A young robotics firm supplies police bomb squads. Three squads have agreed to work with its first machines and want them on the street within a year. After that the firm expects to build 20 a year. It needs a tracked bomb disposal robot with an arm. An operator at a safe distance drives it up to a suspect object, looks at it from above and from close by, grasps it, lifts it and carries it away.

The robot passes house doors and travels over kerbs, ramps and rough ground, in rain and dust. It may not drop its load or roll off when power fails. A button on the machine must stop it, and a crew must be able to tow it home with a flat battery. The squads own 48 V chargers.

The firm has a general machining and fabrication shop. It can call on the usual suppliers of castings, mouldings, forgings, extrusions, rubber goods, gears, coatings and electronics.

| Need | Target |
|---|---|
| Yearly volume | 20 |
| Factory cost | €50,000 at most |
| Doorway to pass | 800 mm clear |
| Length of chassis | 1,350 mm at most |
| Mass with battery | 260 kg at most |
| Load at full reach, level ground | 15 kg |
| Grasp ahead of the tracks | at least 1.2 m |
| Objects to grasp | parcels to 180 mm wide, shells of 140 mm |
| Speed | at least 2.5 km/h |
| Slope to climb | 30° |
| Ground clearance between the tracks | at least 140 mm |
| Height of overview camera | at least 900 mm |
| Running time | 2 h at a mean 900 W |

---

### Where the arm stands

The grasp must lie 1.2 m ahead of the tracks. I use links of 601, 400 and 728 mm, so the grip centre lies 1,729 mm from the shoulder. With the turret in the middle of the hull, the tracks would reach 660 mm ahead of the shoulder and leave only 1,069 mm. I therefore set the turret well forward. The tracks then reach 342 mm ahead of it at most, which leaves 1,387 mm. The 31 kg battery goes behind it as a counterweight.

The load alone asks 15 × 9.81 × 1.729 = 254 N m of the shoulder. With about 34 kg of arm I estimate 478 N m there, 257 at the elbow and 138 at the wrist, all still to be tested.

Sideways, the robot would tip over the outer face of the road wheels, 328 mm from the middle. Arm and load tip with 478 − 49 × 9.81 × 0.328 = 320 N m. The other 196 kg resist with 196 × 9.81 × 0.328 = 631 N m. Forwards it would tip over the front road wheels, 110 mm ahead of the shoulder, with 478 − 49 × 9.81 × 0.110 = 425 N m. The other 196 kg balance that if their centre lies 221 mm behind those wheels, and the hull's middle lies 427 mm behind them. Both are enough on level ground, where full reach is asked.

### A hull between two tracks

The hull is 444 mm wide and hangs between tracks of 120 mm. A frame with screwed panels would have seams along the floor, where the robot stands in puddles. I fold floor and sides from one 5 mm sheet of aluminium 5052 and weld on the ends. A cast hull would need tooling shared by only 20 robots a year.

Two folded lids, deck and hood, sit on 6 mm foam squeezed to 4 mm. Two fans breathe through caps on the hood. Inside each cap an upstand of 34 mm rises above the 24 mm windows, so rain has to climb to get in.

### Tracks that keep the arm steady

Springs would let the hull lean whenever the arm swings out. Each side instead has a rigid 20 mm frame of 6061, with fixed wheels at the corners and two bogies between them. A bogie rocks 4° each way, so its wheels follow the ground by 84 × sin 4° = 6 mm.

For a drop I put three times one side's weight, 3.4 kN, on half a corner wheel. Its lever to the frame is 16.8 mm, so the 15 mm axle sees 57 N m and 171 MPa. Mild steel would have little left, so the axles are 42CrMo4.

The bought track has steel cords and a pitch of 38.5 mm. Twelve teeth move it 462 mm a turn, and 100 rpm gives 2.8 km/h. On 30° with the load aboard, each sprocket needs 245 × 9.81 × 0.5 / 2 × 0.0735 = 44 N m, and each drive is rated at 61. The drives sit at the rear, and the idlers in front move 15 mm each way on eye bolts to tension the tracks.

### Three pitch joints of one pattern

With only two pitch joints, the hand's angle would follow from its position, so I use three. A linear actuator on a fixed lever passes dead centre before the shoulder's 190° swing is done. A worm drive like the turret's weighs 12 kg and is rated at 210 N m. A size 40 strain wave set weighs 1.7 kg and bears a mean torque of 586.

Each joint is a drum between the ears of a yoke, with the gear on the right and the motor on the left.

| Joint | Needed | Gear's limit, mean / peak | Power at 15°/s | Motor |
|---|---|---|---|---|
| Shoulder | 478 N m | 586 / 802 N m | 125 W | 400 W |
| Elbow | 257 N m | 281 / 459 N m | 67 W | 200 W |
| Wrist | 138 N m | 140 / 217 N m | 36 W | 100 W |

The wrist has almost no margin. The next gear is 110 mm across and does not fit its 93 mm drum. A larger drum would add weight far out on the arm, so I keep this one for now. The point stays open: if, with the load, the weighed forearm and hand ask more than 140 N m, they must become lighter, or the drum must grow to take that gear.

The upper arm is 65 mm square tube with a 6 mm wall. At 478 N m it sees about 20 MPa, which leaves room for the strength that 6061 loses at its welds. It is cranked below the elbow. The caps that carry gear torque are 7075, because their screws press on them with 250 to 280 MPa, which is about the yield of 6061.

### Turning the arm on a slope

The turret turns about the vertical, so on level ground it only moves mass. A bought slewing worm drive suits it: it brings its own bearing and sits inside the hull, under the arm. Its 210 N m swing the full load at full reach on a side slope of up to asin(210 / 478) = 26°. That moment puts 210 / 0.091 = 2.3 kN on each shoulder bearing. A dog ends the swing at 102° each way.

The robot itself would tip sooner. On the level it has 631 − 320 = 311 N m to spare, so at 26° the common centre of robot and load could lie at most 311 / (245 × 9.81 × tan 26°) = 0.27 m up, and I estimate it above 0.3 m. A tilt sensor on the electronics tray therefore tells the controller how far the hull leans. Before release the controller must also stop arm, turret and tracks at set limits of reach and lean, with only the way back left open. It must not draw the arm in by itself, with a suspect object in the hand; those limits have to be worked out and tested.

### A hand for parcels and shells

Simple tongs pivot 243 mm behind the grip. At 180 mm open each jaw would tilt by 22° and push a parcel out. Parallelogram fingers with 150 mm links keep the jaws parallel from shut to 203 mm. Rubber ribs with 45° lips centre a shell.

A 16 × 2 screw drives both fingers and locks by itself, so a power cut does not open the hand. At 380 N a jaw, a 15 kg parcel needs friction of 147 / 760 = 0.19. The roll unit's crossed roller bearing carries 187 N m, and the load puts 147 N × 0.443 m = 65 N m on it.

### Leads outside, power inside

Gears and motors fill the joints, so the leads run outside, most of them in a 21 mm conduit, with slack at each joint. No arm joint can therefore turn endlessly. The roll has no hard stop, and the controller must count its turn.

The battery holds 48 V × 50 Ah = 2.4 kWh. It slides out through a rear hatch, between track gearboxes that stand 242 mm apart. Arm joints, turret and tracks have spring brakes. The stop button opens the contactor and sets the brakes. Two knobs on the rear plate release the track brakes for towing, beside two towing eyes.

### What twenty a year asks of the pieces

Every mechanical piece I draw starts as sheet, plate, tube or bar.

- **Sheet parts** are laser-cut, then folded or welded as needed.
- **Drums, caps and wheels** are turned; the caps have their journals and pilots cut in one chucking.
- **Yokes, pedestal and palms** are milled.
- **Welded arm parts** get their bearing seats afterwards, because welding pulls them.
- **Gaskets** are cut from foam.

Gears, motors, tracks, bearings, seals, signs and electronics are bought, except for the controller board, which is made to my own layout.

### Building it and opening it again

The welded hull takes the track drives first, then the side frames. The tracks go on over bare sprockets with the idlers back, and the outer drums follow. Turret drive, electronics tray and battery come next, then the deck with its mast, the hood and the camera head. The arm is pinned joint by joint, and the hand comes last.

The hood lifts off alone for the electronics. The deck surrounds the turret, so the arm must come off before the turret drive can be reached.

### Check against the brief

- **Doorway:** met, 698 mm over the tensioner screws.
- **Length:** met, 1,202 mm with the idlers out, over the stop button.
- **Mass:** met by estimate, about 230 kg; to be weighed.
- **Load at full reach:** not shown. On estimated masses the wrist is at 138 of 140 N m and the elbow at 257 of 281, and the wrist passes its limit if the load's centre lies more than 13 mm beyond the grip's. Before release the parts must be weighed, both sums redone and the lift tested.
- **Grasp ahead:** met, 1,387 mm at shoulder height, and about 1,300 mm with the grip 100 mm above the floor.
- **Objects:** met, 203 mm open.
- **Speed:** met, 2.8 km/h.
- **Slope:** met in torque; track grip and balance are to be tested.
- **Clearance:** met, 161 mm at the frame braces; climbing a kerb is to be tested.
- **Camera:** met; a mast of 40 mm tube on the deck's front corner puts its axis at 1,010 mm.
- **Running time:** met on paper, 2.4 / 0.9 = 2.7 h.
- **Chargers:** open. The rear plate has a 58 V, 20 A charging socket; the squads must be asked whether their chargers' plug, current and end voltage suit it and the LiFePO4 battery.
- **Driving from a distance:** two radios and a tether socket are provided; the range is to be tested, and the operator's console isn't in the model yet.
- **Rain and dust:** to be tested; only the hood's 3 mm edge presses on the gasket at the deck's seam.
- **Stopping, holding and towing:** provided for, to be tested.
- **Volume:** met, no piece needs a mould or casting pattern; some need a drilling jig, and gaskets a simple cutting die. Whether the first machines are ready within a year depends on the tests and changes still open and on delivery times, which suppliers have yet to be asked for.
- **Cost:** not costed; the parts list and shop hours must be priced against the €50,000 before release. Folded sheet, bar stock, one joint pattern and bought drives serve it. Gear pilots turned to measured bores work against it.

Two safety needs are missed. The first is guarding: the sprockets are only partly guarded, idlers and wheels not at all, and a hand can be drawn in under the track. A sign on each side of the hood therefore tells people to press the stop button and turn the battery isolator off before they reach in, but it holds no hand back. Before the first machine goes out, both guards must grow as far as mud still falls out, which has to be tested. The second is protection against tipping: the limits of reach and lean have to be worked out from the weighed centre of robot and load in each pose. The model has neither the larger guards nor these limits.

The arm can reach its own hull, tracks, mast, antennas and hose plug. The controller must therefore hold their outlines, and stop the joints before the hand or any part of the arm beyond the shoulder joint comes within 30 mm of them, with only the way back left open. It doesn't know the outline of an object in the hand, which the operator must keep clear by the cameras. This stop is to be tested.

design.py (build123d, millimetres) builds the pieces and their assembly, and ends with product, the parts list, where each made piece names the folder of its shop programs. Part 1 of 5:

FILE: design.py
"""Tracked bomb disposal robot: five-axis arm, parallel gripper and camera mast. The front is -x."""
import functools
import math
from collections import defaultdict, namedtuple

from build123d import *


# ---------------------------------------------------------------- Standards
PITCH = {3: 0.5, 4: 0.7, 5: 0.8, 6: 1, 8: 1.25, 10: 1.5}  # ISO metric coarse
FINE = {12: 1, 16: 2, 20: 1.5, 22: 1.5, 41: 2.5, 44: 1}  # panel fittings, the hose plug's coupling, and the gripper's lead screw
CLEAR = {3: 3.4, 4: 4.5, 5: 5.5, 6: 6.6, 8: 9, 10: 11}  # ISO 273 medium
PANEL_HOLE = {12: 12.5, 20: 20.5, 22: 22.5, 44: 44.5}
COUNTERBORE = {3: 6.5, 4: 8.5, 5: 9.5, 6: 11, 8: 14}
SLIP, WIDE_SLIP, TIGHT, SEAT = 0.04, 0.12, 0.01, 0.02  # off a spigot; off a large one; on a bearing journal (k6); off its seat (N7)
CENTRED = 0.02  # off the pilots that centre a strain wave gear; each is turned to suit its measured bore
BOND = 0.03  # off a journal that slides into a seated bearing: the gap for its retaining compound
LEAD_IN, EDGE_BREAK = 0.5, 0.3
KEY_W, KEY_H, KEY_SEAT, KEY_PROUD = 8, 7, 4, 3.3  # DIN 6885 for a shaft of 25

# ---------------------------------------------------------------- Hull
HULL_T, HULL_BEND = 5, 8
HULL_HALF, HULL_FRONT, HULL_REAR = 222, -415, 570
BELLY, TUB_TOP = 190, 396
FLOOR, INSIDE_HALF = BELLY + HULL_T, HULL_HALF - HULL_T
RIM_FRONT, RIM_REAR = -467, 612
GASKET_T, GASKET_GAP, SEAM_RIB = 6, 4, 15
RIB_T, RIB_DEPTH, RIB_PITCH, RIBS = 8, 20, 53, 9
LID_FOOT, LID_HALF, LID_LEAN = TUB_TOP + HULL_T + GASKET_GAP, 268, 13.5
DECK_T, DECK_TOP, HOOD_T, HOOD_TOP, LID_BEND = 4, 488, 3, 555, 5
SEAM_X = -125
DECK_PATH = [(-461, LID_FOOT), (-461, 423), (-410, 458), (-355, DECK_TOP - DECK_T), (SEAM_X, DECK_TOP - DECK_T)]
HOOD_PATH = [(SEAM_X + GASKET_GAP, DECK_TOP - HOOD_T), (290, HOOD_TOP - HOOD_T), (577, HOOD_TOP - HOOD_T), (608, LID_FOOT)]
LUG_T, LUG_W, LUG_Z, LUG_PLAY = 8, 30, 372, 2
LID_BUSH, BUSH_COLLAR = 14, (20, 2)  # rubber bushes in the tub's wall span that play, and take up what welding pulls
DECK_LUG_X, DECK_SCREW_X = -240, (-305, -101)
HOOD_LUG_X, REAR_LUG_Y = 100, 60
LID_SCREW_X = (*DECK_SCREW_X, HOOD_LUG_X)
VENT_D, VENT_H, VENT_X, VENT_Y, FAN_HOLES, FAN_T = 120, 56, 495, 115, 71.5, 25
VENT_BORE, VENT_HOLE, VENT_WINDOW, VENT_TURN = 92, 66, (44, 24), -45
UPSTAND_D, UPSTAND_WALL, UPSTAND_H, FILTER_T = 75, 2, 34, 15
ANTENNAS = [(540, y) for y in (-205, 0, 205)]
REAR_CAMERA, BREATHER = (520, 34), (-2.5 * RIB_PITCH, 345)  # the camera's lens stands behind the antennas
DRAIN = (-85, 0)
DECK_PLUG, HOSE_PLUG = (-288, -212), (-190, -216)
COUPLING, COUPLING_L, SOCKET_H = 41, 13, 20
BOOT_Z, BOOT_L, BOOT_LEAN = 40, 85, 30  # the hose plug's boot leans straight away from the turret's axis
DRIVE_CAMERA, GPS_DOME, LAMP_SWITCH = (-315, 145), (-290, -155), (-318, -232)
PANEL = {"Isolator": (22, -180, 318), "Charge socket": (20, 190, 312), "Tether socket": (20, 160, 362)}  # thread, y, z
STOP_SPOT = (35, -150)  # the stop button, down and across the hood's rear slope
SIGN, SIGN_AT = (160, 80, 1), (433, 75)  # a warning sign, and its middle along the hood and up its cheek
TOW_T, TOW_Y, TOW_Z, RELEASE_Y, RELEASE_Z = 12, 198, 240, 146, 300  # towing eyes and brake releases on the rear plate
DOUBLER_T, DOUBLER_X, DOUBLER_Z, DOUBLER_NOSE = 12, (-408, 458), (204, 290), (-335, 251)  # its nose passes under the track's tensioner

# ---------------------------------------------------------------- Running gear
TRACK_Y, TRACK_W, CARCASS, TREAD, CLEATS, TREAD_BLOCKS, TREAD_NOTCH = 288, 120, 9, 7, 68, 5, 5
CORD = 3.5  # the cords lie so deep in the carcass; there track and sprocket share the pitch of 38.5
LUG_WIDE, LUG_HIGH = 22, 12  # guide and drive lugs
ROAD_D, ROLLER_D, IDLER_D, SPROCKET_D = 110, 90, 100, 140
WHEEL_IN, WHEEL_OUT, WHEEL_WEB = 13.5, 40, 37  # from the middle of the track
TRACK_TOP = 315
ROAD_Z = CARCASS + TREAD + ROAD_D / 2
ROAD_WHEELS = [(-350, ROAD_Z), (400, ROAD_Z)]
ROLLERS = [(x, TRACK_TOP - ROLLER_D / 2) for x in (-320, -116, 124, 306)]
IDLER, SPROCKET = (-501, TRACK_TOP - IDLER_D / 2), (520, TRACK_TOP - SPROCKET_D / 2)
IDLER_TRAVEL, ROD_L = 15, 150  # each way, which is worth 24 of the track's length
BOGIES, BOGIE_Z, BOGIE_ARM, BOGIE_HALF, BOGIE_T = (-110, 175), 113, 84, 43.5, 5
BOGIE_DROP, TIE_X, TIE_D, TAIL_HALF, BOGIE_SWING = BOGIE_Z - ROAD_Z, 21, 12, 12, 4
AXLE_D, LIVE_HALF, WHEEL_BEARING, SNAP_RING = 15, 30, (15, 32, 9), 3.2  # 6002-NR; to ISO 464 its ring seats 3.2 inside its face
BEARING_SUNK = WHEEL_BEARING[2] - SNAP_RING
RING_RECESS, RING_SUNK = 38, 1.2  # a wheel's recess for that ring
SEAT_IN, SEAT_OUT = WHEEL_IN + RING_SUNK, WHEEL_OUT - RING_SUNK
FRAME_T, FRAME_EDGE = 20, 4
FRAME_SEAT, BUSH_SEAT, ROLLER_FLOAT = 9, 30, 0.3  # spot faces, from the frame's middle; their size for a bogie's bush; a roller's end float
ROLLER_SEAT = FRAME_SEAT + ROLLER_FLOAT / 2
FRAME_BOLTS = [(-372, 228), *[(x, 232) for x in (-220, 5, 215, 385)]]
BRACE_BOLTS, BRACE_W = [(-272, 116), (330, 116)], 30
BRACE_PATH = [(TRACK_Y - FRAME_T / 2, 100), (TRACK_Y - FRAME_T / 2, 152), (150, BELLY), (105, BELLY)]
BAR_X, BAR, ROD_Y = -390, 20, 49.5
GUARD_T, GUARD_LOW, GUARD_HIGH, GUARD_BOLTS = 3, 160, 300, [(420, 178), (420, 222)]
GUARD_PATH = [(408, FRAME_T / 2), (446, FRAME_T / 2), (446, 45), (582, 45)]
SPROCKET_T, SPROCKET_TEETH, SHAFT_D, SHAFT_BEARING, SHAFT_SEAL = 20, 12, 25, (25, 52, 15), (32, 47, 7)
WALL_AT = HULL_HALF - TRACK_Y  # the tub's side, from the middle of the track
CARTRIDGE_L, CARTRIDGE_BOLTS, DRUM_WEB = 45, (71, 41), 19.5
SHAFT_BEARING_AT = (2, 21)  # from the tub's side
CARTRIDGE_SHOULDER = SHAFT_BEARING_AT[1] + SHAFT_BEARING[2]
CARTRIDGE_NOSE, SHAFT_FLOAT = (62, 8), 0.3
SHAFT_SHORT = 1.5  # the shaft ends short of its washer, which so clamps a sprocket of the thinnest plate
CIRCLIP, CIRCLIP_GROOVE = (45.6, 55, 2), 2.15  # DIN 472 for a bore of 52
CIRCLIP_AT = SHAFT_BEARING_AT[0] - SHAFT_FLOAT - CIRCLIP[2]

# ---------------------------------------------------------------- Inside the hull
BULKHEAD_T, BULKHEAD_SPAN, BRIDGE_T, BRIDGE_TOP, BRIDGE_BOLTS = 15, 220, 15, 340, (-90, 30, 140)
SLEW_H, SLEW_BOLTS, SLEW_BORE, WORM_Y, WORM_Z, WORM_END, WORM_TURN = 95, 100, 50, 78, 44, 95, -150
SLEW_CASE_H, TURRET_SWING, DOG_CIRCLE, DOG_HALF, DOG_T, DOG_BOLTS = 76, 102, 144, 16, 15, (76, 10)  # the turret's end stop
BATTERY, BATTERY_FRONT, STOP_H, GUIDE_X = (620, 230, 125), -38, 25, 130
RUNNER, RUNNER_Y, BATTERY_PLAY, BATTERY_PLUG = (600, 30, 10), 60, 1, (80, 65)
BATTERY_Z = FLOOR + RUNNER[2]
BATTERY_PAD, BATTERY_PAD_Y = (40, 100, 10), 85  # two foam pads on the hatch press the battery against its stop
HATCH_WAY, HATCH_Z = [side + 2 * BATTERY_PLAY for side in BATTERY[1:]], BATTERY_Z + BATTERY[2] / 2
HATCH_RIM, HATCH_FRAME_T, HATCH_SLEEVE = 14, 10, (6.4, 8, GASKET_GAP)
POST_L = RUNNER[2] + BATTERY[2] + BATTERY_PLAY
TRAY_Z, TRAY_FRONT, TRAY_REAR, TRAY_HALF, RAIL_W, RAIL_T = 342, 15, 526, 206, 30, 10
POST_D, POST_Y, STRAP_X = 15, 130, -10
TRAY_BOLTS = [(x, s * 197) for x in (30, 170, 310, 510) for s in (-1, 1)]
UNITS = {  # length, width, height, and where each stands on the tray
    "Arm driver": ((100, 28, 70), [(95, y) for y in range(-150, 51, 40)]),
    "Video switch": ((100, 60, 25), [(95, 125)]),
    "Radio": ((120, 70, 30), [(234, 15), (234, 110)]),
    "Track driver": ((120, 80, 40), [(395, -150), (395, 150)]),
    "Converter": ((110, 60, 30), [(395, -45), (395, 45)]),
    "Contactor": ((66, 50, 60), [(491, -150)]),
    "Safety relay": ((66, 50, 45), [(491, -45)]),
    "Fuse holder": ((66, 30, 30), [(95, 182)]),
    "Bus bar": ((66, 50, 25), [(491, 150)]),
    "Fuse block": ((66, 50, 30), [(491, 45)]),
    "Tilt sensor": ((66, 30, 20), [(236, 168)]),
}
UNIT_EAR, TRAY_HOLE, WAY_X, TRACK_MOTOR_Y, PANEL_DROP = 4, 34, 315, 167, 534
TRAY_WAYS = [(WAY_X, y) for y in (-TRACK_MOTOR_Y, TRACK_MOTOR_Y)]
TRACK_BRAKE = 78
BRAKE_TOP = SPROCKET[1] + TRACK_BRAKE / 2
BOARD, BOARD_AT, BOARD_HOLES, BOARD_T, SPACER_H = (150, 100), (228, -105), (140, 90), 1.6, 8
HEADERS = {"supply": (52, 42), "stop": (34, 42), "link": (10, 42), "bus": (-16, 42), "lean": (-30, 42), "head": (-44, 42), "force": (-58, 42),
           "arm brakes": (-36, -42), "track brakes": (8, -42), "contactor": (33, -42), "fans": (53, -42), "reset": (43, -42)}

# ---------------------------------------------------------------- Arm
TURRET_X, TURRET_D, TURRET_Z, TURRET_T, COLUMN_D, COLUMN_BORE = -240, 184, 492, 18, 180, 140
TURRET_SEAL, GUIDE_STRIP, DECK_RING = (COLUMN_D, 200, 13), (COLUMN_D + 0.2, 185, 5.6), (214, 19)
GUIDE_FLOOR = DECK_T - TURRET_SEAL[2] - GUIDE_STRIP[2] - 0.2  # from the deck's underside
TURRET_BOLTS, PEDESTAL_HALF, PEDESTAL_BOLTS = 160, 65, (90, 80)
SHOULDER_Z, ARM_RISE, ARM_CRANK, KNEE_ANGLE = 636, 590, 115, 40
ARM_TUBE, ARM_WALL, ARM_CORNER = 65, 6, 9
KNEE_Z = ARM_RISE - ARM_CRANK / math.tan(math.radians(KNEE_ANGLE))
MIDDLE_L, MIDDLE_SPLIT, NECK_D, BARREL_D, BARREL_BOLTS, NECK_FLANGE = 400, 215, 80, 112, 97, 12
FOREARM_D, FOREARM_BORE, FOREARM_END, FOREARM_WEB, FOREARM_BOLTS, FOREARM_PILOT = 106, 94, 258, 10, 66, 56
COLLAR_D, COLLAR_H, ROLL_Z, ROLL_OUT, ROLL_WEB = 102, 26, 275, 304, 6
ROLL_CASE, ROLL_BOLTS, ROLL_OUT_D, ROLL_OUT_BOLTS = (90, 19), (84, 12), 70, (62, 16)  # a hat-type strain wave unit of size 20
ROLL_MOTOR_Z, ROLL_MESH, ROLL_TEETH, ROLL_CUP = 268, 292, 11, 48  # the gearhead's face; where the unit's teeth begin, their width; its flexspline's bore
FOREARM_BOSS, BOSS_FACE, GLAND_FLAT = (32, 12), 56, (36, 24)  # flat seats for the fittings' sealing rings
TEE_Z, HAND_FLANGE, COUPLER_Z, COUPLER_X, COUPLER_ENDS = 112, 116, 308, 72, (-78, 14)
HAND_Z, HAND_FLANGE_T, HAND_BOLTS, HAND_D, HAND_BORE, HAND_END, GLAND_Z = 314, 6, 100, 76, 66, 438, 402
SHOULDER_POSE, ELBOW_POSE, WRIST_POSE, ROLL_POSE = -2, -57, -80, 4

# Gearmotors: (diameter, length) of gearhead, motor, brake and encoder; pilot; bolt circle and thread; shaft
Motor = namedtuple("Motor", "gearhead motor brake encoder pilot bolts m shaft")
MOTOR_400 = Motor((62, 52), (68, 62), (62, 24), (40, 10), 40, 52, 5, (14, 31))
MOTOR_200 = Motor((52, 49), (60, 38), (48, 22), (40, 10), 32, 42, 5, (12, 28))
MOTOR_100 = Motor((42, 41), (40, 54), (36, 20), (34, 10), 26, 35, 4, (10, 24))
MOTOR_ROLL = Motor((42, 41), (40, 36), (36, 20), (34, 10), 26, 35, 4, (10, 28))
MOTOR_GRIP = Motor((42, 60), (40, 36), (36, 0), (34, 10), 26, 35, 4, (10, 24))

# Pitch joints: the drum (half length, diameter, room for the motor); the strain wave set (circular spline, its bolts, the cup,
# its boss and the boss's bolts); bearing; yoke (ear radius and thickness, half width, height of its back); caps; cover; the motor, the
# length of its plate's skirt, and the diameter of its three twisted phase cores
Joint = namedtuple("Joint", "half drum room spline spline_t bolts m cup length boss boss_bolts boss_m bearing "
                            "ear ear_t wide back cap_t cap_bolts cap_screws cap_m idle_t cover cover_bore motor carrier phases")
SHOULDER = Joint(60, 146, 94, 135, 17, 120, 6, 102, 53, 64, 50, 10, (80, 100, 10), 73, 20, 62, 105, 14, 124, 8, 8, 43, 114, 90, MOTOR_400, 4, 5.5)
ELBOW = Joint(80, 118, 84, 110, 14, 100, 5, 82, 42, 52, 40, 8, (70, 90, 10), 67, 18, 50, 86, 11, 114, 12, 6, 11, 92, 68, MOTOR_200, 48, 4.5)
WRIST = Joint(80, 93, 60, 85, 10, 75, 4, 61, 32, 40, 30, 6, (50, 65, 7), 59, 18, 56, 78, 9, 100, 12, 5, 9, 76, 52, MOTOR_100, 38, 3.5)
SPLINE_SCREWS, BOSS_SCREWS, GENERATOR_WEB = 16, 8, 3  # the sets' own patterns
EAR_GAP, YOKE_GAP, YOKE_FILLET, SEAL_T, DRUM_WALL, PLATE_WEB, COVER_TOP, COVER_FLUTE = 2, 8, 12, 5, 9, 5, 9, 13
BOSS_SPIGOT, CLOCK_PIN, CABLE_ROOM, MOTOR_SOCKET = 5, (3, 10), 24, (10, 8, 16)

# ---------------------------------------------------------------- Gripper, along the forearm
GRIP_MOTOR_Z, HUB_Z, HUB_END, HUB_FLAT, HUB_BOLTS, HUB_SCREW_Z = 411, 421, 456, 21, 55, 431
GRIP_BEARING, GRIP_BEARING_Z, GRIP_SPACER, GRUB_Z, LEAD_D = (17, 35, 14), 433, (17, 22, 4), 427, 16
GRIP_SHOULDER = GRIP_BEARING_Z + GRIP_BEARING[2]
LINK_T, LINK_SHANK, LINK_W, LINK_HUB, LINK_L, LEVER, LEVER_TIP, SPLAY = 22, 15, 15, 11, 150, 30, 14, 14
SHANK_ENDS = (22, LINK_L - 13)
PALM_IN, PALM_WING, PALM_OUT, PALM_TOP, PALM_BOLTS = 11.2, 16.2, 19.2, 29, (24, 447)
INNER_PIVOT, OUTER_PIVOT, PIN_D = (50, 485), (82, 458), 8
SWING = (LINK_L * math.sin(math.radians(SPLAY)), LINK_L * math.cos(math.radians(SPLAY)))
INNER_END, OUTER_END = [(y + SWING[0], z + SWING[1]) for y, z in (INNER_PIVOT, OUTER_PIVOT)]
NUT_SHUT, NUT_OPEN, NUT_L, STOP_WASHER = -8.2, 13.4, 28, (6.4, 20, 3)  # shut, each jaw's pads are squeezed by 0.5
LEAD_END = INNER_PIVOT[1] + NUT_L / 2 + NUT_OPEN
LEAD_L = LEAD_END - GRIP_SHOULDER - 3
SHELL_D, GRIP_Z, VEE, VEE_Y, VEE_HALF, JAW_T, JAW_BEND, JAW_HEEL, CARRIER_END, CARRIER_WEB = 140, 728, 30, 86, 62, 6, 12, 628, 660, 10
# Each jaw has two rubber ribs. Their lips are steeper than rubber's angle of friction, so that a shell slides to the middle
PAD_W, PAD_X, PAD_T, PAD_LIP, PAD_LAND, PAD_SQUEEZE, PIPE_VEE = 15, 25, 4, 45, 4, 0.3, (12, 6)
JAW_Y, JAW_BOLTS = VEE_Y - VEE_HALF * math.tan(math.radians(VEE)), (636, 652)
JAW_PATH = [(JAW_HEEL, JAW_Y), (GRIP_Z - VEE_HALF, JAW_Y), (GRIP_Z, VEE_Y), (GRIP_Z + VEE_HALF, JAW_Y)]
BRACKET_T, BRACKET_BEND, BRACKET_BOLTS = 3, 4, (12, 466)
BRACKET_PATH = [(454, PALM_TOP), (485, PALM_TOP), (485, 86)]
HAND_CAMERA_X, HAND_LAMP_X, JAW_SENSOR = 62, 72, (647, 72)

# ---------------------------------------------------------------- Mast
MAST, MAST_D, MAST_WALL, MAST_TOP, FOOT_BOLTS, MAST_HOLE = (-316, 210), 40, 3, 840, 60, 22
MAST_PAD, MAST_PAD_AT = (88, 80), (9, -8)
HEAD_PLATE, HEAD_PLATE_T, PAN_BOX, PAN_BOX_H, PAN_BOLTS, HEAD_WALL = 130, 6, 100, 72, 82, 9
PAN_SEAL, PAN_BEARING, PAN_BEARING_Z, PAN_ROOF_T = (42, 52, 4), (40, 52, 10), 5, 18
PAN_BORE, PAN_PLATE_D, PAN_PLATE_BOLTS = 48, 82, (66, 20)
PAN_ACTUATOR_Z = PAN_ROOF_T + PLATE_WEB
PAN_FLANGE, PAN_FLANGE_T, PAN_PILOT, PAN_HUB_BOLTS = 64, 10, 30, 50
PAN_TOP = MAST_TOP + HEAD_PLATE_T + PAN_BOX_H
TILT_BASE_Z, TILT_BASE_T = PAN_TOP + 1 + PAN_FLANGE_T, 15
CHEEK, CHEEK_Y, TILT_H, CHEEK_BOLTS, CHEEK_FOOT = (80, 96, 40), 40, 66, (68, 84), 18
HEAD_WAY, HEAD_WAY_Z, RISER_D, RISER_Y = 8, 7, 12, 62  # the leads run inside the tilt base, and up into both housings
CAMERA, CAMERA_BOLTS, CAMERA_WALL, COVER_T, BEZEL_T = (100, 76, 58), (66, 48), 10, 2, 6
ACTUATOR_BOLTS, ACTUATOR_H, ACTUATOR_SHAFT, ACTUATOR_BORE, TILT_SEAL, TILT_BUSH = 26, 28, 12, 8, (12, 18, 3), (12.05, 14, 6)
TILT_PIN_SEAT = ACTUATOR_SHAFT - 0.03

UP, DOWN, FRONT, REAR, LEFT, RIGHT = (0, 0, 1), (0, 0, -1), (-1, 0, 0), (1, 0, 0), (0, -1, 0), (0, 1, 0)


# ================================================================ Sketches and features
def outline(*corners):
    """A face through corners (x, y); a third number rounds that corner."""
    points, arcs = [Vector(c[0], c[1]) for c in corners], []
    for k, corner in enumerate(corners):
        p = points[k]
        if len(corner) < 3:
            arcs.append([p])
            continue
        a, b = (points[k - 1] - p).normalized(), (points[(k + 1) % len(points)] - p).normalized()
        half, r = math.radians(a.get_angle(b)) / 2, corner[2]
        arcs.append([p + a * (r / math.tan(half)), p + (a + b).normalized() * (r / math.sin(half) - r), p + b * (r / math.tan(half))])
    edges = []
    for arc, following in zip(arcs, arcs[1:] + arcs[:1]):
        if len(arc) == 3:
            edges.append(Edge.make_three_point_arc(*arc))
        if (following[0] - arc[-1]).length > 1e-6:
            edges.append(Edge.make_line(arc[-1], following[0]))
    face = Face(Wire(edges))
    return face if face.normal_at().Z > 0 else -face


def section(*corners):
    """The half section of a turned piece through (diameter, z); a third number chamfers that corner."""
    points, cut = [Vector(c[0] / 2, 0, c[1]) for c in corners], []
    for k, (corner, p) in enumerate(zip(corners, points)):
        neighbours = points[k - 1], points[(k + 1) % len(points)]
        cut += [p + (q - p).normalized() * corner[2] for q in neighbours] if len(corner) > 2 else [p]
    return Face(Wire.make_polygon(cut))


def both_sides(*corners):
    """Corners on the +y side, followed by their mirror images."""
    return [*corners, *[(c[0], -c[1], *c[2:]) for c in reversed(corners)]]


def nosed(radius, x, half, end):
    """A round end about the origin whose tangents run to (x, ±half), and on straight to x = end."""
    turn = math.atan2(half, x) + math.acos(radius / math.hypot(x, half))
    touch = Vector(radius * math.cos(turn), radius * math.sin(turn))
    side = [touch, Vector(x, half)] + ([Vector(end, half)] if end > x else [])
    points = side + [Vector(p.X, -p.Y) for p in reversed(side)]
    face = Face(Wire([*map(Edge.make_line, points, points[1:]), Edge.make_three_point_arc(points[-1], (-radius, 0), touch)]))
    return face if face.normal_at().Z > 0 else -face


def circle(d, count, z=0, start=0):
    """Points evenly spaced on a bolt circle."""
    return [tuple(Vector(d / 2, 0, z).rotate(Axis.Z, start + 360 * k / count)) for k in range(count)]


def corners(length, width, z=0, about=(0, 0)):
    return [(about[0] + i * length / 2, about[1] + j * width / 2, z) for i in (-1, 1) for j in (-1, 1)]


def level(points, z):
    return [(p[0], p[1], z) for p in points]


def drill(points, way, d, depth):
    add([Solid.make_cylinder(d / 2, depth, Plane(p, z_dir=way)) for p in points], mode=Mode.SUBTRACT)


def tap(points, way, m, depth):
    """Blind tapped holes, drilled three pitches deeper than the thread."""
    drill(points, way, m, depth)
    drill(points, way, round(m - PITCH[m], 1), depth + 3 * PITCH[m])


def counterbore(points, way, m, sunk, depth):
    drill(points, way, COUNTERBORE[m], sunk)
    drill(points, way, CLEAR[m], depth)


def seat(points, way, d, depth):
    """Bores with a lead-in at the mouth."""
    drill(points, way, d, depth)
    add([Solid.make_cone(d / 2 + LEAD_IN, d / 2, LEAD_IN, Plane(p, z_dir=way)) for p in points], mode=Mode.SUBTRACT)


def rod(point, way, d, length):
    add(Solid.make_cylinder(d / 2, length, Plane(point, z_dir=way)))


def slab(length, width, radius, z0, z1, about=(0, 0), mode=Mode.ADD):
    """A block, or a pocket, with round upright corners."""
    face = outline(*both_sides((-length / 2, width / 2, radius), (length / 2, width / 2, radius)))
    extrude(Pos(*about, z0) * face, z1 - z0, mode=mode)


def hexagon(across_flats, z0, z1, mode=Mode.ADD):
    extrude(Pos(0, 0, z0) * outline(*[p[:2] for p in circle(across_flats / math.cos(math.pi / 6), 6)]), z1 - z0, mode=mode)


def flats(path, t, r):
    """The flats of a strip bent along path (x, z), its metal to the left: (plane, length, angle of the bend that follows)."""
    points = [Vector(x, 0, z) for x, z in path]
    ways = [(b - a).normalized() for a, b in zip(points, points[1:])]
    angles = [math.degrees(math.atan2(a.X * b.Z - a.Z * b.X, a.dot(b))) for a, b in zip(ways, ways[1:])] + [0]
    back = [0] + [(r + t * (a > 0)) * math.tan(math.radians(abs(a)) / 2) for a in angles]
    return [(Plane(points[k] + way * back[k], x_dir=way, z_dir=(-way.Z, 0, way.X)),
             (points[k + 1] - points[k]).length - back[k] - back[k + 1], angles[k]) for k, way in enumerate(ways)]


def fold(path, t, r, halves):
    """Sheet bent along path, with its half width at each corner."""
    for (plane, length, angle), a, b in zip(flats(path, t, r), halves, halves[1:]):
        extrude(plane * outline(*both_sides((0, a), (length, b))), t)
        if angle:
            edge = Face(Wire.make_polygon([(length, -b, 0), (length, b, 0), (length, b, t), (length, -b, t)]))
            hinge = plane.from_local_coords((length, 0, r + t if angle > 0 else -r))
            revolve(plane * edge, Axis(hinge, LEFT if angle > 0 else RIGHT), abs(angle))


def lid_half(z):
    return LID_HALF - (z - LID_FOOT) * math.tan(math.radians(LID_LEAN))


# ================================================================ Hull
TUB_PATH = [(-HULL_HALF, TUB_TOP), (-HULL_HALF, BELLY), (HULL_HALF, BELLY), (HULL_HALF, TUB_TOP)]
TUB_MIDDLE = (HULL_FRONT + HULL_REAR) / 2


def make_tub():
    """Floor and sides in one; its length runs along y."""
    with BuildPart() as p:
        fold(TUB_PATH, HULL_T, HULL_BEND, [HULL_REAR - TUB_MIDDLE] * 4)
        for d, spots in ((CARTRIDGE_NOSE[0] + 0.5, [SPROCKET]), (CLEAR[8], corners(*CARTRIDGE_BOLTS, about=SPROCKET)),
                         (LID_BUSH, [(x, LUG_Z) for x in LID_SCREW_X])):
            drill([(-HULL_HALF, s[0] - TUB_MIDDLE, s[1]) for s in spots], REAR, d, 2 * HULL_HALF)
        drill([(-DRAIN[1], DRAIN[0] - TUB_MIDDLE, BELLY)], UP, PANEL_HOLE[12], HULL_T)
    return p.part


def end_wall():
    return outline(TUB_PATH[0], *[(*corner, HULL_BEND + HULL_T) for corner in TUB_PATH[1:3]], TUB_PATH[3])


def make_nose_plate():
    with BuildPart() as p:
        extrude(end_wall(), HULL_T)
        drill([(*BREATHER, 0)], UP, PANEL_HOLE[12], HULL_T)
    return p.part


def make_rear_plate():
    with BuildPart() as p:
        extrude(end_wall(), HULL_T)
        slab(*HATCH_WAY, 1, 0, HULL_T, (0, HATCH_Z), Mode.SUBTRACT)
        for m, y, z in PANEL.values():
            drill([(y, z, 0)], UP, PANEL_HOLE[m], HULL_T)
        drill([(s * RELEASE_Y, RELEASE_Z, 0) for s in (-1, 1)], UP, PANEL_HOLE[12], HULL_T)
        drill([(s * REAR_LUG_Y, LUG_Z, 0) for s in (-1, 1)], UP, LID_BUSH, HULL_T)
    return p.part


def make_hull_doubler():
    """Welded on all round. Spreads the spacers' moments along the tub's side, to the bulkheads and the floor"""
    (front, rear), (low, high), (step, nose) = DOUBLER_X, DOUBLER_Z, DOUBLER_NOSE
    with BuildPart() as p:
        extrude(outline((front, low, 10), (rear, low, 20), (rear, high, 50), (step + high - nose, high, 30), (step, nose, 20), (front, nose, 15)), DOUBLER_T)
    return p.part


def make_towing_eye():
    """Takes a shackle for towing or lashing; hoisting slings go through the side frames' end windows"""
    with BuildPart() as p:
        extrude(outline(*both_sides((0, 30), (44, 20, 20))), TOW_T / 2, both=True)
        drill([(22, 0, TOW_T / 2)], DOWN, 18, TOW_T)
    return p.part


def hatch_bolts(z=0):
    return [(i * (HATCH_WAY[0] + HATCH_RIM) / 2, j * (HATCH_WAY[1] + HATCH_RIM) / 2, z) for i in (-1, 0, 1) for j in (-1, 0, 1) if i or j]


def hatch_plate(t, hole, way=True):
    """The battery slides out to the rear, between the track drives"""
    with BuildPart() as p:
        slab(*[side + 2 * HATCH_RIM for side in HATCH_WAY], 6, 0, t)
        if way:
            slab(*HATCH_WAY, 1, 0, t, mode=Mode.SUBTRACT)
        drill(hatch_bolts(), UP, hole, t)
    return p.part


def make_hatch_frame():
    return hatch_plate(HATCH_FRAME_T, 6)


def make_hatch_gasket():
    return hatch_plate(GASKET_T, HATCH_SLEEVE[1])


def make_battery_hatch():
    return hatch_plate(HULL_T, CLEAR[6], way=False)


def make_nose_rib():
    with BuildPart() as p:
        extrude(outline((0, 3), (0, TUB_TOP - BELLY), (-RIB_DEPTH, TUB_TOP - BELLY), (-RIB_DEPTH, 14, 4)), RIB_T)
    return p.part


def rim_frame(t):
    with BuildPart() as p:
        slab(RIM_REAR - RIM_FRONT, 2 * LID_HALF + 2, 3, 0, t, ((RIM_FRONT + RIM_REAR) / 2, 0))
        slab(HULL_REAR - HULL_FRONT, 2 * INSIDE_HALF, 5, 0, t, (TUB_MIDDLE, 0), Mode.SUBTRACT)
    return p.part


def make_rim():
    return rim_frame(HULL_T)


def make_lid_gasket():
    return rim_frame(GASKET_T)


def make_bulkhead():
    high, half = BRIDGE_TOP - BRIDGE_T - FLOOR, INSIDE_HALF - 0.5
    with BuildPart() as p:
        with BuildSketch():
            add(outline((-half, 0, 20), (half, 0, 20), (half, high), (-half, high)))
            with Locations(*[(x, high / 2 - 8) for x in (-125, 0, 125)]):
                RectangleRounded(95, 66, 20, mode=Mode.SUBTRACT)  # cable ways
        extrude(amount=BULKHEAD_T)
        tap([(y, high, BULKHEAD_T / 2) for y in BRIDGE_BOLTS], LEFT, 8, 18)
    return p.part


def make_turret_bridge():
    with BuildPart() as p:
        slab(BULKHEAD_SPAN + 28, 320, 12, 0, BRIDGE_T)
        drill([(0, 0, 0)], UP, SLEW_BORE, BRIDGE_T)
        drill(circle(SLEW_BOLTS, 6, start=WORM_TURN), UP, CLEAR[10], BRIDGE_T)
        drill([(s * BULKHEAD_SPAN / 2, y, 0) for s in (-1, 1) for y in BRIDGE_BOLTS], UP, CLEAR[8], BRIDGE_T)
    return p.part


def make_post():
    with BuildPart() as p:
        rod((0, 0, 0), UP, POST_D, POST_L)
        tap([(0, 0, POST_L)], DOWN, 6, 14)
    return p.part


def make_frame_spacer():
    length = -WALL_AT - DOUBLER_T - FRAME_T / 2
    with BuildPart() as p:
        revolve(section((0, 0), (35, 0, 1), (35, length, 1), (0, length)), Axis.Z)
        tap([(0, 0, length)], DOWN, 10, 23)
    return p.part


def make_frame_brace():
    with BuildPart() as p:
        fold(BRACE_PATH, HULL_T, HULL_BEND, [BRACE_W / 2] * 4)
        drill([(BRACE_PATH[0][0], 0, BRACE_BOLTS[0][1])], FRONT, CLEAR[8], HULL_T)
    return p.part


def lid_skin(path, t):
    """The folded top of the deck or hood. Its cut edges are broken by hand, when the seams to the cheeks are dressed."""
    def across(x, left, right):
        face = Face(Wire.make_polygon([(x, left, 0), (x, right, 0), (x, right, t), (x, left, t)]))
        return face.chamfer_2d(EDGE_BREAK, EDGE_BREAK, face.vertices())

    halves = [lid_half(z) for _, z in path]
    for (plane, length, angle), a, b in zip(flats(path, t, LID_BEND), halves, halves[1:]):
        add([plane * Solid.extrude(across(0, -s * a / 2, s * a), (length, s * (b - a), 0)) for s in (-1, 1)])
        if angle:
            revolve(plane * across(length, -b, b), Axis(plane.from_local_coords((length, 0, -LID_BEND)), RIGHT), -angle)
    ends = faces().filter_by(GeomType.PLANE).filter_by(lambda face: abs(face.center().Y) < t).sort_by(SortBy.AREA)[:2]
    chamfer([edge for end in ends for edge in end.edges().filter_by(Axis.Y)], EDGE_BREAK)


def make_deck():
    with BuildPart() as p:
        lid_skin(DECK_PATH, DECK_T)
        foot = [(MAST[0] + x, MAST[1] + y) for x, y, _ in circle(FOOT_BOLTS, 4, start=45)]
        for d, spots in ((TURRET_SEAL[1] + 1, [(TURRET_X, 0)]), (PANEL_HOLE[20], [DECK_PLUG]), (PANEL_HOLE[44], [HOSE_PLUG]),
                         (PANEL_HOLE[12], [DRIVE_CAMERA, GPS_DOME, LAMP_SWITCH]), (MAST_HOLE, [MAST]), (CLEAR[6], foot)):
            drill(level(spots, DECK_TOP), DOWN, d, DECK_T)
    return p.part


def make_deck_ring():
    """Hangs under the deck. Its guide strip centres the deck on the turret's column, where its radial seal runs at any height of the deck"""
    (outer, high), seal, ledge, bore = DECK_RING, TURRET_SEAL[1], DECK_T - TURRET_SEAL[2], COLUMN_D + 2
    with BuildPart() as p:
        revolve(section((seal, 0, 1), (outer, 0), (outer, -high, 1), (bore, -high, 2), (bore, GUIDE_FLOOR), (GUIDE_STRIP[1], GUIDE_FLOOR),
                        (GUIDE_STRIP[1], ledge), (seal, ledge)), Axis.Z)
    return p.part


def stop_seat():
    return flats(HOOD_PATH, HOOD_T, LID_BEND)[-1][0].location * Pos(*STOP_SPOT, HOOD_T)


def vent_seat(y):
    return Pos(VENT_X, y, HOOD_TOP) * Rot(0, 0, VENT_TURN)


def make_hood():
    with BuildPart() as p:
        lid_skin(HOOD_PATH, HOOD_T)
        drill(level([*ANTENNAS, REAR_CAMERA], HOOD_TOP), DOWN, PANEL_HOLE[12], HOOD_T)
        drill([stop_seat().position], -Plane(stop_seat()).z_dir, PANEL_HOLE[22], HOOD_T)
        for y in (-VENT_Y, VENT_Y):
            drill([vent_seat(y).position], DOWN, VENT_HOLE, HOOD_T)
            drill([(vent_seat(y) * Pos(at)).position for at in corners(FAN_HOLES, FAN_HOLES)], DOWN, CLEAR[4], HOOD_T)
    return p.part


def cheek(path, t):
    """A leaning side of the deck or hood, in its own plane."""
    stretch, foot = 1 / math.cos(math.radians(LID_LEAN)), t * math.tan(math.radians(LID_LEAN))
    top = [(x, max((z - LID_FOOT) * stretch, foot)) for x, z in path]
    seam = max(top[0], top[-1], key=lambda corner: corner[1])
    with BuildPart() as p:
        extrude(outline(top[0], *[(*corner, LID_BEND + 2) for corner in top[1:-1]], top[-1], (seam[0], foot)), t)
    return p.part


def make_deck_cheek():
    return cheek(DECK_PATH, DECK_T)


def make_hood_cheek():
    return cheek([*HOOD_PATH[:-1], (HOOD_PATH[-1][0] - 0.2, LID_FOOT)], HOOD_T)


def seam_arch(inset, foot, t):
    """Follows the deck's rear edge and its cheeks, so far inside their outer faces."""
    def side(depth, *radius):
        low, high = [(lid_half(z) - depth / math.cos(math.radians(LID_LEAN)), z) for z in (foot, DECK_TOP - depth)]
        return [low, (*high, *radius), (-high[0], high[1], *radius), (-low[0], low[1])]

    with BuildPart() as p:
        extrude(outline(*side(inset), *reversed(side(DECK_T + SEAM_RIB, 10))), t)
    return p.part


def make_seam_rib():
    """Stiffens the deck's rear edge, and backs the gasket there"""
    return seam_arch(DECK_T, LID_FOOT, DECK_T)


def make_seam_gasket():
    return seam_arch(0, LID_FOOT - GASKET_GAP + GASKET_T, GASKET_T)


def make_mast_pad():
    """Doubles the deck under the mast, and takes its screws"""
    with BuildPart() as p:
        slab(*MAST_PAD, 8, 0, LUG_T, MAST_PAD_AT)
        drill([(0, 0, 0)], UP, MAST_HOLE + 2, LUG_T)
        drill(circle(FOOT_BOLTS, 4, start=45), UP, 6, LUG_T)
    return p.part


def lug(*top):
    """Hangs from a lid inside the tub's wall; its screw is the origin."""
    with BuildPart() as p:
        extrude(outline((-LUG_W / 2, -LUG_W / 2, 8), (LUG_W / 2, -LUG_W / 2, 8), *top), LUG_T)
        drill([(0, 0, 0)], UP, 6, LUG_T)
    return p.part


def make_deck_lug():
    """Its two screws keep the deck from rocking on the gasket."""
    high, w = DECK_TOP - DECK_T - LUG_Z, LUG_W / 2
    front, rear = [x - DECK_LUG_X for x in DECK_SCREW_X]
    with BuildPart() as p:
        extrude(outline((rear + w, -w, 8), (rear + w, w, 8), (w, w, 30), (w, high), (-w, high), (-w, w, 30), (front - w, w, 8), (front - w, -w, 8)), LUG_T)
        drill([(front, 0, 0), (rear, 0, 0)], UP, 6, LUG_T)
    return p.part


def make_hood_lug():
    (x0, z0), (x1, z1) = HOOD_PATH[:2]
    return lug(*[(x, z0 + (HOOD_LUG_X + x - x0) * (z1 - z0) / (x1 - x0) - LUG_Z) for x in (LUG_W / 2, -LUG_W / 2)])


def make_rear_lug():
    return lug(*[(x, HOOD_TOP - HOOD_T - LUG_Z) for x in (LUG_W / 2, -LUG_W / 2)])


def make_vent_cap():
    """Keeps the rain off a fan, and breathes to the rear; what gets in runs out again over the hood."""
    wide, high = VENT_WINDOW
    with BuildPart() as p:
        revolve(section((VENT_BORE, 0, LEAD_IN), (VENT_D, 0, LEAD_IN), (VENT_D, VENT_H, 2), (0, VENT_H), (0, VENT_H - 4), (VENT_BORE, VENT_H - 4)), Axis.Z)
        tap(corners(FAN_HOLES, FAN_HOLES), UP, 4, 9)
        slab(VENT_D, wide, 1, 0, high, (VENT_D / 2, 0), Mode.SUBTRACT)
        slab(wide, VENT_D, 1, 0, high, (0, VENT_D / 2), Mode.SUBTRACT)
    return p.part


def make_vent_upstand():
    """Rises above the cap's windows, so that air has to climb over it, and holds the filter"""
    return make_ring(UPSTAND_D - 2 * UPSTAND_WALL, UPSTAND_D, UPSTAND_H)


def unit_bolts(name, z=0):
    (length, _, _), spots = UNITS[name]
    return [(x + s * (length / 2 - 5), y, z) for x, y in spots for s in (-1, 1)]


def make_tray():
    """Carries the electronics clear of the battery, and leads their heat through its rails into the tub."""
    with BuildPart() as p:
        with BuildSketch():
            with Locations(((TRAY_FRONT + TRAY_REAR) / 2, 0)):
                RectangleRounded(TRAY_REAR - TRAY_FRONT, 2 * TRAY_HALF, 10)
            with Locations(*TRAY_WAYS):
                Circle(TRAY_HOLE / 2, mode=Mode.SUBTRACT)
        extrude(amount=HULL_T)
        drill(level(TRAY_BOLTS, 0), UP, CLEAR[6], HULL_T)
        drill([spot for name in UNITS for spot in unit_bolts(name)], UP, 4, HULL_T)
        drill(corners(*BOARD_HOLES, about=BOARD_AT), UP, 3, HULL_T)
    return p.part


def make_tray_rail():
    with BuildPart() as p:
        slab(TRAY_REAR - TRAY_FRONT, RAIL_W, 3, -RAIL_T / 2, RAIL_T / 2, ((TRAY_FRONT + TRAY_REAR) / 2, INSIDE_HALF - RAIL_W / 2))
        drill([(x, y, RAIL_T / 2) for x, y in TRAY_BOLTS if y > 0], DOWN, 6, RAIL_T)
    return p.part


def make_battery_runner():
    with BuildPart() as p:
        slab(*RUNNER[:2], 3, 0, RUNNER[2])
    return p.part


def make_plug_bracket():
    """Stands on the floor ahead of the battery's stop; the plug is the origin."""
    foot = -RUNNER[2] - BATTERY_PLUG[1]
    with BuildPart() as p:
        extrude(outline((-35, foot), (35, foot), (25, 25, 12), (-25, 25, 12)), HULL_T)
        drill([(0, 0, 0)], UP, PANEL_HOLE[22], HULL_T)
    return p.part


def make_battery_strap():
    with BuildPart() as p:
        slab(40, 2 * (POST_Y + POST_D), 10, 0, HULL_T)
        drill([(0, -POST_Y, 0), (0, POST_Y, 0)], UP, CLEAR[6], HULL_T)
    return p.part


def make_battery_stop():
    with BuildPart() as p:
        extrude(outline((-100, 0), (100, 0), (100, STOP_H, 5), (-100, STOP_H, 5)), LUG_T)
    return p.part


def make_battery_pad():
    with BuildPart() as p:
        Box(*BATTERY_PAD, align=(Align.CENTER, Align.CENTER, Align.MIN))
    return p.part


def make_controller_board():
    with BuildPart() as p:
        slab(*BOARD, 3, 0, BOARD_T)
        drill(corners(*BOARD_HOLES), UP, 3.2, BOARD_T)
    return p.part


# ================================================================ Running gear
def make_side_frame():
    """An open truss in the middle of the track, with wheels on both its faces; its bars are rounded toward the windows only"""
    (front, _), (rear, _) = ROAD_WHEELS
    horn, foot, nose = IDLER[1], ROAD_Z - 25, IDLER[0] - IDLER_TRAVEL - 4
    crests = [c for x, z in ROLLERS[1:] for c in ((x - 34, 249, 10), (x - 22, z + 25, 22), (x + 22, z + 25, 22), (x + 34, 249, 10))]
    tails = [c for x in reversed(BOGIES) for c in (
        (x + 30, 136, 10), (x + 20, 100, 20), (x + TAIL_HALF, 88, 10), (x + TAIL_HALF, 58, 8),
        (x - TAIL_HALF, 58, 8), (x - TAIL_HALF, 88, 10), (x - 20, 100, 20), (x - 30, 136, 10))]
    with BuildPart() as p:
        with BuildSketch():
            add(outline((nose + 12, horn - 24, 10), (nose, horn - 16), (nose, horn + 16), (nose + 12, horn + 24, 10), (-350, horn + 30, 100),
                        (ROLLERS[0][0] + 22, horn + 30, 22), (ROLLERS[0][0] + 34, 249, 10), *crests,
                        (440, 249, 16), (440, 110, 40), (rear + 23, foot, 23), (rear - 23, foot, 23), (rear - 36, 99, 14),
                        (320, 99, 30), (275, 136, 30), *tails, (-205, 136, 30), (-258, 99, 30),
                        (front + 36, 99, 14), (front + 23, foot, 23), (front - 21, foot, 23), (-395, 120, 40), (-395, horn - 24, 25)))
            add(outline((-365, 133, 18), (-270, 133, 40), (-215, 168, 40), (-178, 168, 14), (-178, 215, 14), (-365, 215, 22)), mode=Mode.SUBTRACT)
            add(outline((-146, 168, 16), (215, 168, 16), (215, 215, 16), (-146, 215, 16)), mode=Mode.SUBTRACT)
            add(outline((247, 168, 14), (285, 168, 30), (332, 133, 30), (404, 133, 20), (404, 215, 16), (247, 215, 14)), mode=Mode.SUBTRACT)
        extrude(amount=FRAME_T / 2, both=True)
        fillet([e for face in p.faces().filter_by(Plane.XY) for window in face.inner_wires() for e in window.edges()], FRAME_EDGE)
        with BuildSketch():
            with Locations((IDLER[0] - IDLER_TRAVEL, horn)):  # an open fork for the idler's axle
                SlotOverall(AXLE_D + 4 * IDLER_TRAVEL, AXLE_D + 0.4)
            with Locations((BAR_X, horn)):
                Rectangle(BAR + 0.4, BAR + 0.4)
        extrude(amount=FRAME_T / 2, both=True, mode=Mode.SUBTRACT)
        for s, way in ((1, DOWN), (-1, UP)):  # snap rings and bushes seat on spot faces, whatever the plate's thickness
            seat(level(ROAD_WHEELS, s * FRAME_T / 2), way, AXLE_D, FRAME_T)
            for d, face, spots in ((WHEEL_BEARING[1] - SEAT, RING_RECESS, ROLLERS), (22, BUSH_SEAT, [(x, BOGIE_Z) for x in BOGIES])):
                drill(level(spots, s * FRAME_T / 2), way, face, FRAME_T / 2 - FRAME_SEAT)
                seat(level(spots, s * FRAME_SEAT), way, d, FRAME_T)
        for d, spots in ((CLEAR[10], FRAME_BOLTS), (8, BRACE_BOLTS), (6, GUARD_BOLTS)):
            drill(level(spots, FRAME_T / 2), DOWN, d, FRAME_T)
    return p.part


def make_road_wheel():
    """Half a corner wheel, with two bearings of its own under its tread."""
    bore = WHEEL_BEARING[1] - SEAT
    with BuildPart() as p:
        revolve(section((bore, SEAT_IN, LEAD_IN), (RING_RECESS, SEAT_IN), (RING_RECESS, WHEEL_IN), (ROAD_D, WHEEL_IN, 2), (ROAD_D, WHEEL_OUT, 2),
                        (ROAD_D - 14, WHEEL_OUT), (ROAD_D - 20, WHEEL_WEB), (bore, WHEEL_WEB, LEAD_IN)), Axis.Z)
        drill(circle(64, 6, WHEEL_WEB), DOWN, 17, WHEEL_WEB)
    return p.part


def make_carrier_roller():
    """Pressed on its axle, up to the bearing."""
    hub, bore = ROLLER_SEAT + SNAP_RING, AXLE_D - 0.03
    with BuildPart() as p:
        revolve(section((bore, hub, LEAD_IN), (20, hub), (20, SEAT_IN), (ROLLER_D, SEAT_IN, 2), (ROLLER_D, WHEEL_OUT, 2), (ROLLER_D - 14, WHEEL_OUT),
                        (ROLLER_D - 20, WHEEL_WEB), (CLEAR[8], WHEEL_WEB), (CLEAR[8], LIVE_HALF), (bore, LIVE_HALF)), Axis.Z)
        drill(circle(49, 6, WHEEL_WEB), DOWN, 14, WHEEL_WEB)
    return p.part


def make_bogie_wheel():
    bore, groove = WHEEL_BEARING[1] - SEAT, ROAD_D - 2 * LUG_HIGH - 6
    with BuildPart() as p:
        revolve(section(*both_sides((bore, SEAT_OUT, LEAD_IN), (RING_RECESS, SEAT_OUT), (RING_RECESS, WHEEL_OUT), (ROAD_D, WHEEL_OUT, 2),
                                    (ROAD_D, WHEEL_IN), (groove, WHEEL_IN))), Axis.Z)
    return p.part


def make_idler_wheel():
    bore = WHEEL_BEARING[1] - SEAT
    with BuildPart() as p:
        revolve(section((bore, SEAT_IN, LEAD_IN), (RING_RECESS, SEAT_IN), (RING_RECESS, WHEEL_IN), (IDLER_D, WHEEL_IN, 2), (IDLER_D, WHEEL_OUT, 2),
                        (RING_RECESS, WHEEL_OUT), (RING_RECESS, SEAT_OUT), (bore, SEAT_OUT, LEAD_IN)), Axis.Z)
    return p.part


def wheel_spacer(outer_seat):
    """Lies between a wheel's two inner rings, so that the axle's screw does not load the balls."""
    low, high = SEAT_IN + BEARING_SUNK, outer_seat - BEARING_SUNK
    with BuildPart() as p:
        revolve(section((AXLE_D + 0.5, low), (20, low), (20, high), (AXLE_D + 0.5, high)), Axis.Z)
    return p.part


def make_idler_spacer():
    return wheel_spacer(SEAT_OUT)


def make_road_spacer():
    return wheel_spacer(WHEEL_WEB)

def axle(m, *half_profile):
    """Tapped at both ends; the profile runs from one end to the middle."""
    end = half_profile[0][1]
    with BuildPart() as p:
        revolve(section(*both_sides((0, end), *half_profile)), Axis.Z)
        tap([(0, 0, end)], DOWN, m, 18)
        tap([(0, 0, -end)], UP, m, 18)
    return p.part


def make_live_axle():
    """The screws clamp both inner rings to its collar while the snap rings still stand off the frame, so the balls carry none of it."""
    collar = ROLLER_SEAT - BEARING_SUNK
    return axle(8, (AXLE_D + TIGHT, LIVE_HALF - 0.2, LEAD_IN), (AXLE_D + TIGHT, collar), (19, collar))


def make_road_axle():
    return axle(8, (AXLE_D - TIGHT, WHEEL_OUT, LEAD_IN), (AXLE_D - TIGHT, FRAME_T / 2), (AXLE_D + 0.05, FRAME_T / 2 - 1))


def make_bogie_axle():
    return axle(8, (AXLE_D + TIGHT, BOGIE_HALF, LEAD_IN), (AXLE_D + TIGHT, SEAT_OUT - BEARING_SUNK), (19, SEAT_OUT - BEARING_SUNK))


def make_idler_axle():
    return axle(10, (AXLE_D - TIGHT, BOGIE_HALF, LEAD_IN))


def make_bogie_pin():
    return axle(8, (16 - 0.06, BOGIE_HALF, LEAD_IN))


def make_bogie_tie():
    return axle(6, (TIE_D, BOGIE_HALF, LEAD_IN))


def make_bogie_bush():
    end = BOGIE_HALF - 0.2
    with BuildPart() as p:
        revolve(section((16, 1, LEAD_IN), (22.04, 1, LEAD_IN), (22.04, FRAME_SEAT), (28, FRAME_SEAT), (28, end, LEAD_IN), (16, end, LEAD_IN)), Axis.Z)
    return p.part


def make_bogie_plate():
    """A triangular rocker; its pivot is the origin."""
    with BuildPart() as p:
        extrude(outline((-132, -BOGIE_DROP - 16, 16), (132, -BOGIE_DROP - 16, 16), (0, 46, 30)), BOGIE_T)
        drill([(0, 0, 0), (-BOGIE_ARM, -BOGIE_DROP, 0), (BOGIE_ARM, -BOGIE_DROP, 0)], UP, 8.4, BOGIE_T)
        drill([(-TIE_X, -BOGIE_DROP, 0), (TIE_X, -BOGIE_DROP, 0)], UP, 6.4, BOGIE_T)
    return p.part


def make_tension_bar():
    with BuildPart() as p:
        slab(BAR, BAR, 1, -TRACK_W / 2, TRACK_W / 2)
        drill([(-BAR / 2, 0, s * ROD_Y) for s in (-1, 1)], REAR, CLEAR[10], BAR)
    return p.part


@functools.cache
def track_path():
    """The track's inner face: round idler, road wheels and sprocket, anticlockwise."""
    wheels = [(Vector(c), d / 2) for c, d in ((IDLER, IDLER_D), *[(w, ROAD_D) for w in ROAD_WHEELS], (SPROCKET, SPROCKET_D))]
    outward = [(b - a).normalized().rotate(Axis.Z, -math.degrees(math.acos((ra - rb) / (b - a).length)))
               for (a, ra), (b, rb) in zip(wheels, wheels[1:] + wheels[:1])]
    return [(c, r, outward[k - 1], outward[k]) for k, (c, r) in enumerate(wheels)]


def track_loop(off):
    return outline(*[(*tuple(c + (a + b) * ((r + off) / (1 + a.dot(b))))[:2], r + off) for c, r, a, b in track_path()])


def make_track():
    """An endless corded band, with a notched cleat outside and a lug inside at each pitch; one lug lies level with the sprocket's axis."""
    cords = track_loop(CORD).outer_wire()
    first = cords.param_at_point((SPROCKET[0] + SPROCKET_D / 2 + CORD, SPROCKET[1]))
    pitches = []
    for k in range(CLEATS):
        at, way = cords @ ((first + k / CLEATS) % 1), cords % ((first + k / CLEATS) % 1)
        out = way.cross(Vector(UP))
        out = out if out.dot(at - Vector(0, BELLY)) > 0 else -out
        pitches.append(Plane(at - out * CORD, x_dir=out, z_dir=UP))
    cleat = outline(*both_sides((CARCASS - 2, 13), (CARCASS + TREAD + 1, 9.5)))
    drive_lug = outline(*both_sides((2, 10.5), (-LUG_HIGH, 5.5)))
    block_pitch = (TRACK_W + TREAD_NOTCH) / TREAD_BLOCKS
    with BuildPart() as p:
        with BuildSketch():
            add([track_loop(CARCASS), *[at * cleat for at in pitches]])
            add(track_loop(CARCASS + TREAD), mode=Mode.INTERSECT)
            add(track_loop(0), mode=Mode.SUBTRACT)
        extrude(amount=TRACK_W / 2, both=True)
        with BuildSketch(*[Plane.XY.offset((k - TREAD_BLOCKS / 2) * block_pitch) for k in range(1, TREAD_BLOCKS)]):
            add(track_loop(CARCASS + 2 * TREAD))
            add(track_loop(CARCASS + 2), mode=Mode.SUBTRACT)
        extrude(amount=TREAD_NOTCH / 2, both=True, mode=Mode.SUBTRACT)
        with BuildSketch():
            add([at * drive_lug for at in pitches])
        extrude(amount=LUG_WIDE / 2, both=True)
    return p.part


def keyway(z0, z1):
    extrude(Pos(0, 0, z0) * outline(*both_sides((0, KEY_W / 2), (SHAFT_D / 2 + KEY_PROUD, KEY_W / 2))), z1 - z0, mode=Mode.SUBTRACT)


def make_sprocket():
    r = SPROCKET_D / 2
    with BuildPart() as p:
        with BuildSketch():
            Circle(r - 2)
            with PolarLocations(0, SPROCKET_TEETH):
                add(outline(*both_sides((r + 2, 11.6), (r - LUG_HIGH - 2, 6, 2))), mode=Mode.SUBTRACT)
        extrude(amount=SPROCKET_T / 2, both=True)
        drill([(0, 0, SPROCKET_T / 2)], DOWN, SHAFT_D, SPROCKET_T)
        keyway(-SPROCKET_T / 2, SPROCKET_T / 2)
    return p.part


def make_sprocket_drum():
    with BuildPart() as p:
        revolve(section((SHAFT_D, SPROCKET_T / 2, LEAD_IN), (100, SPROCKET_T / 2, 1), (100, WHEEL_IN), (SPROCKET_D, WHEEL_IN, 2),
                        (SPROCKET_D, WHEEL_OUT, 2), (124, WHEEL_OUT, 1), (124, DRUM_WEB), (SHAFT_D, DRUM_WEB)), Axis.Z)
        keyway(0, DRUM_WEB)
    return p.part


SPROCKET_KEY, GEARBOX_KEY_Z = 32, WALL_AT - 55


def key_slot(width):
    with BuildSketch(Plane.YZ.offset(SHAFT_D / 2 - KEY_SEAT), mode=Mode.PRIVATE) as slot:
        SlotOverall(SPROCKET_KEY, width, rotation=90)
    return slot.sketch
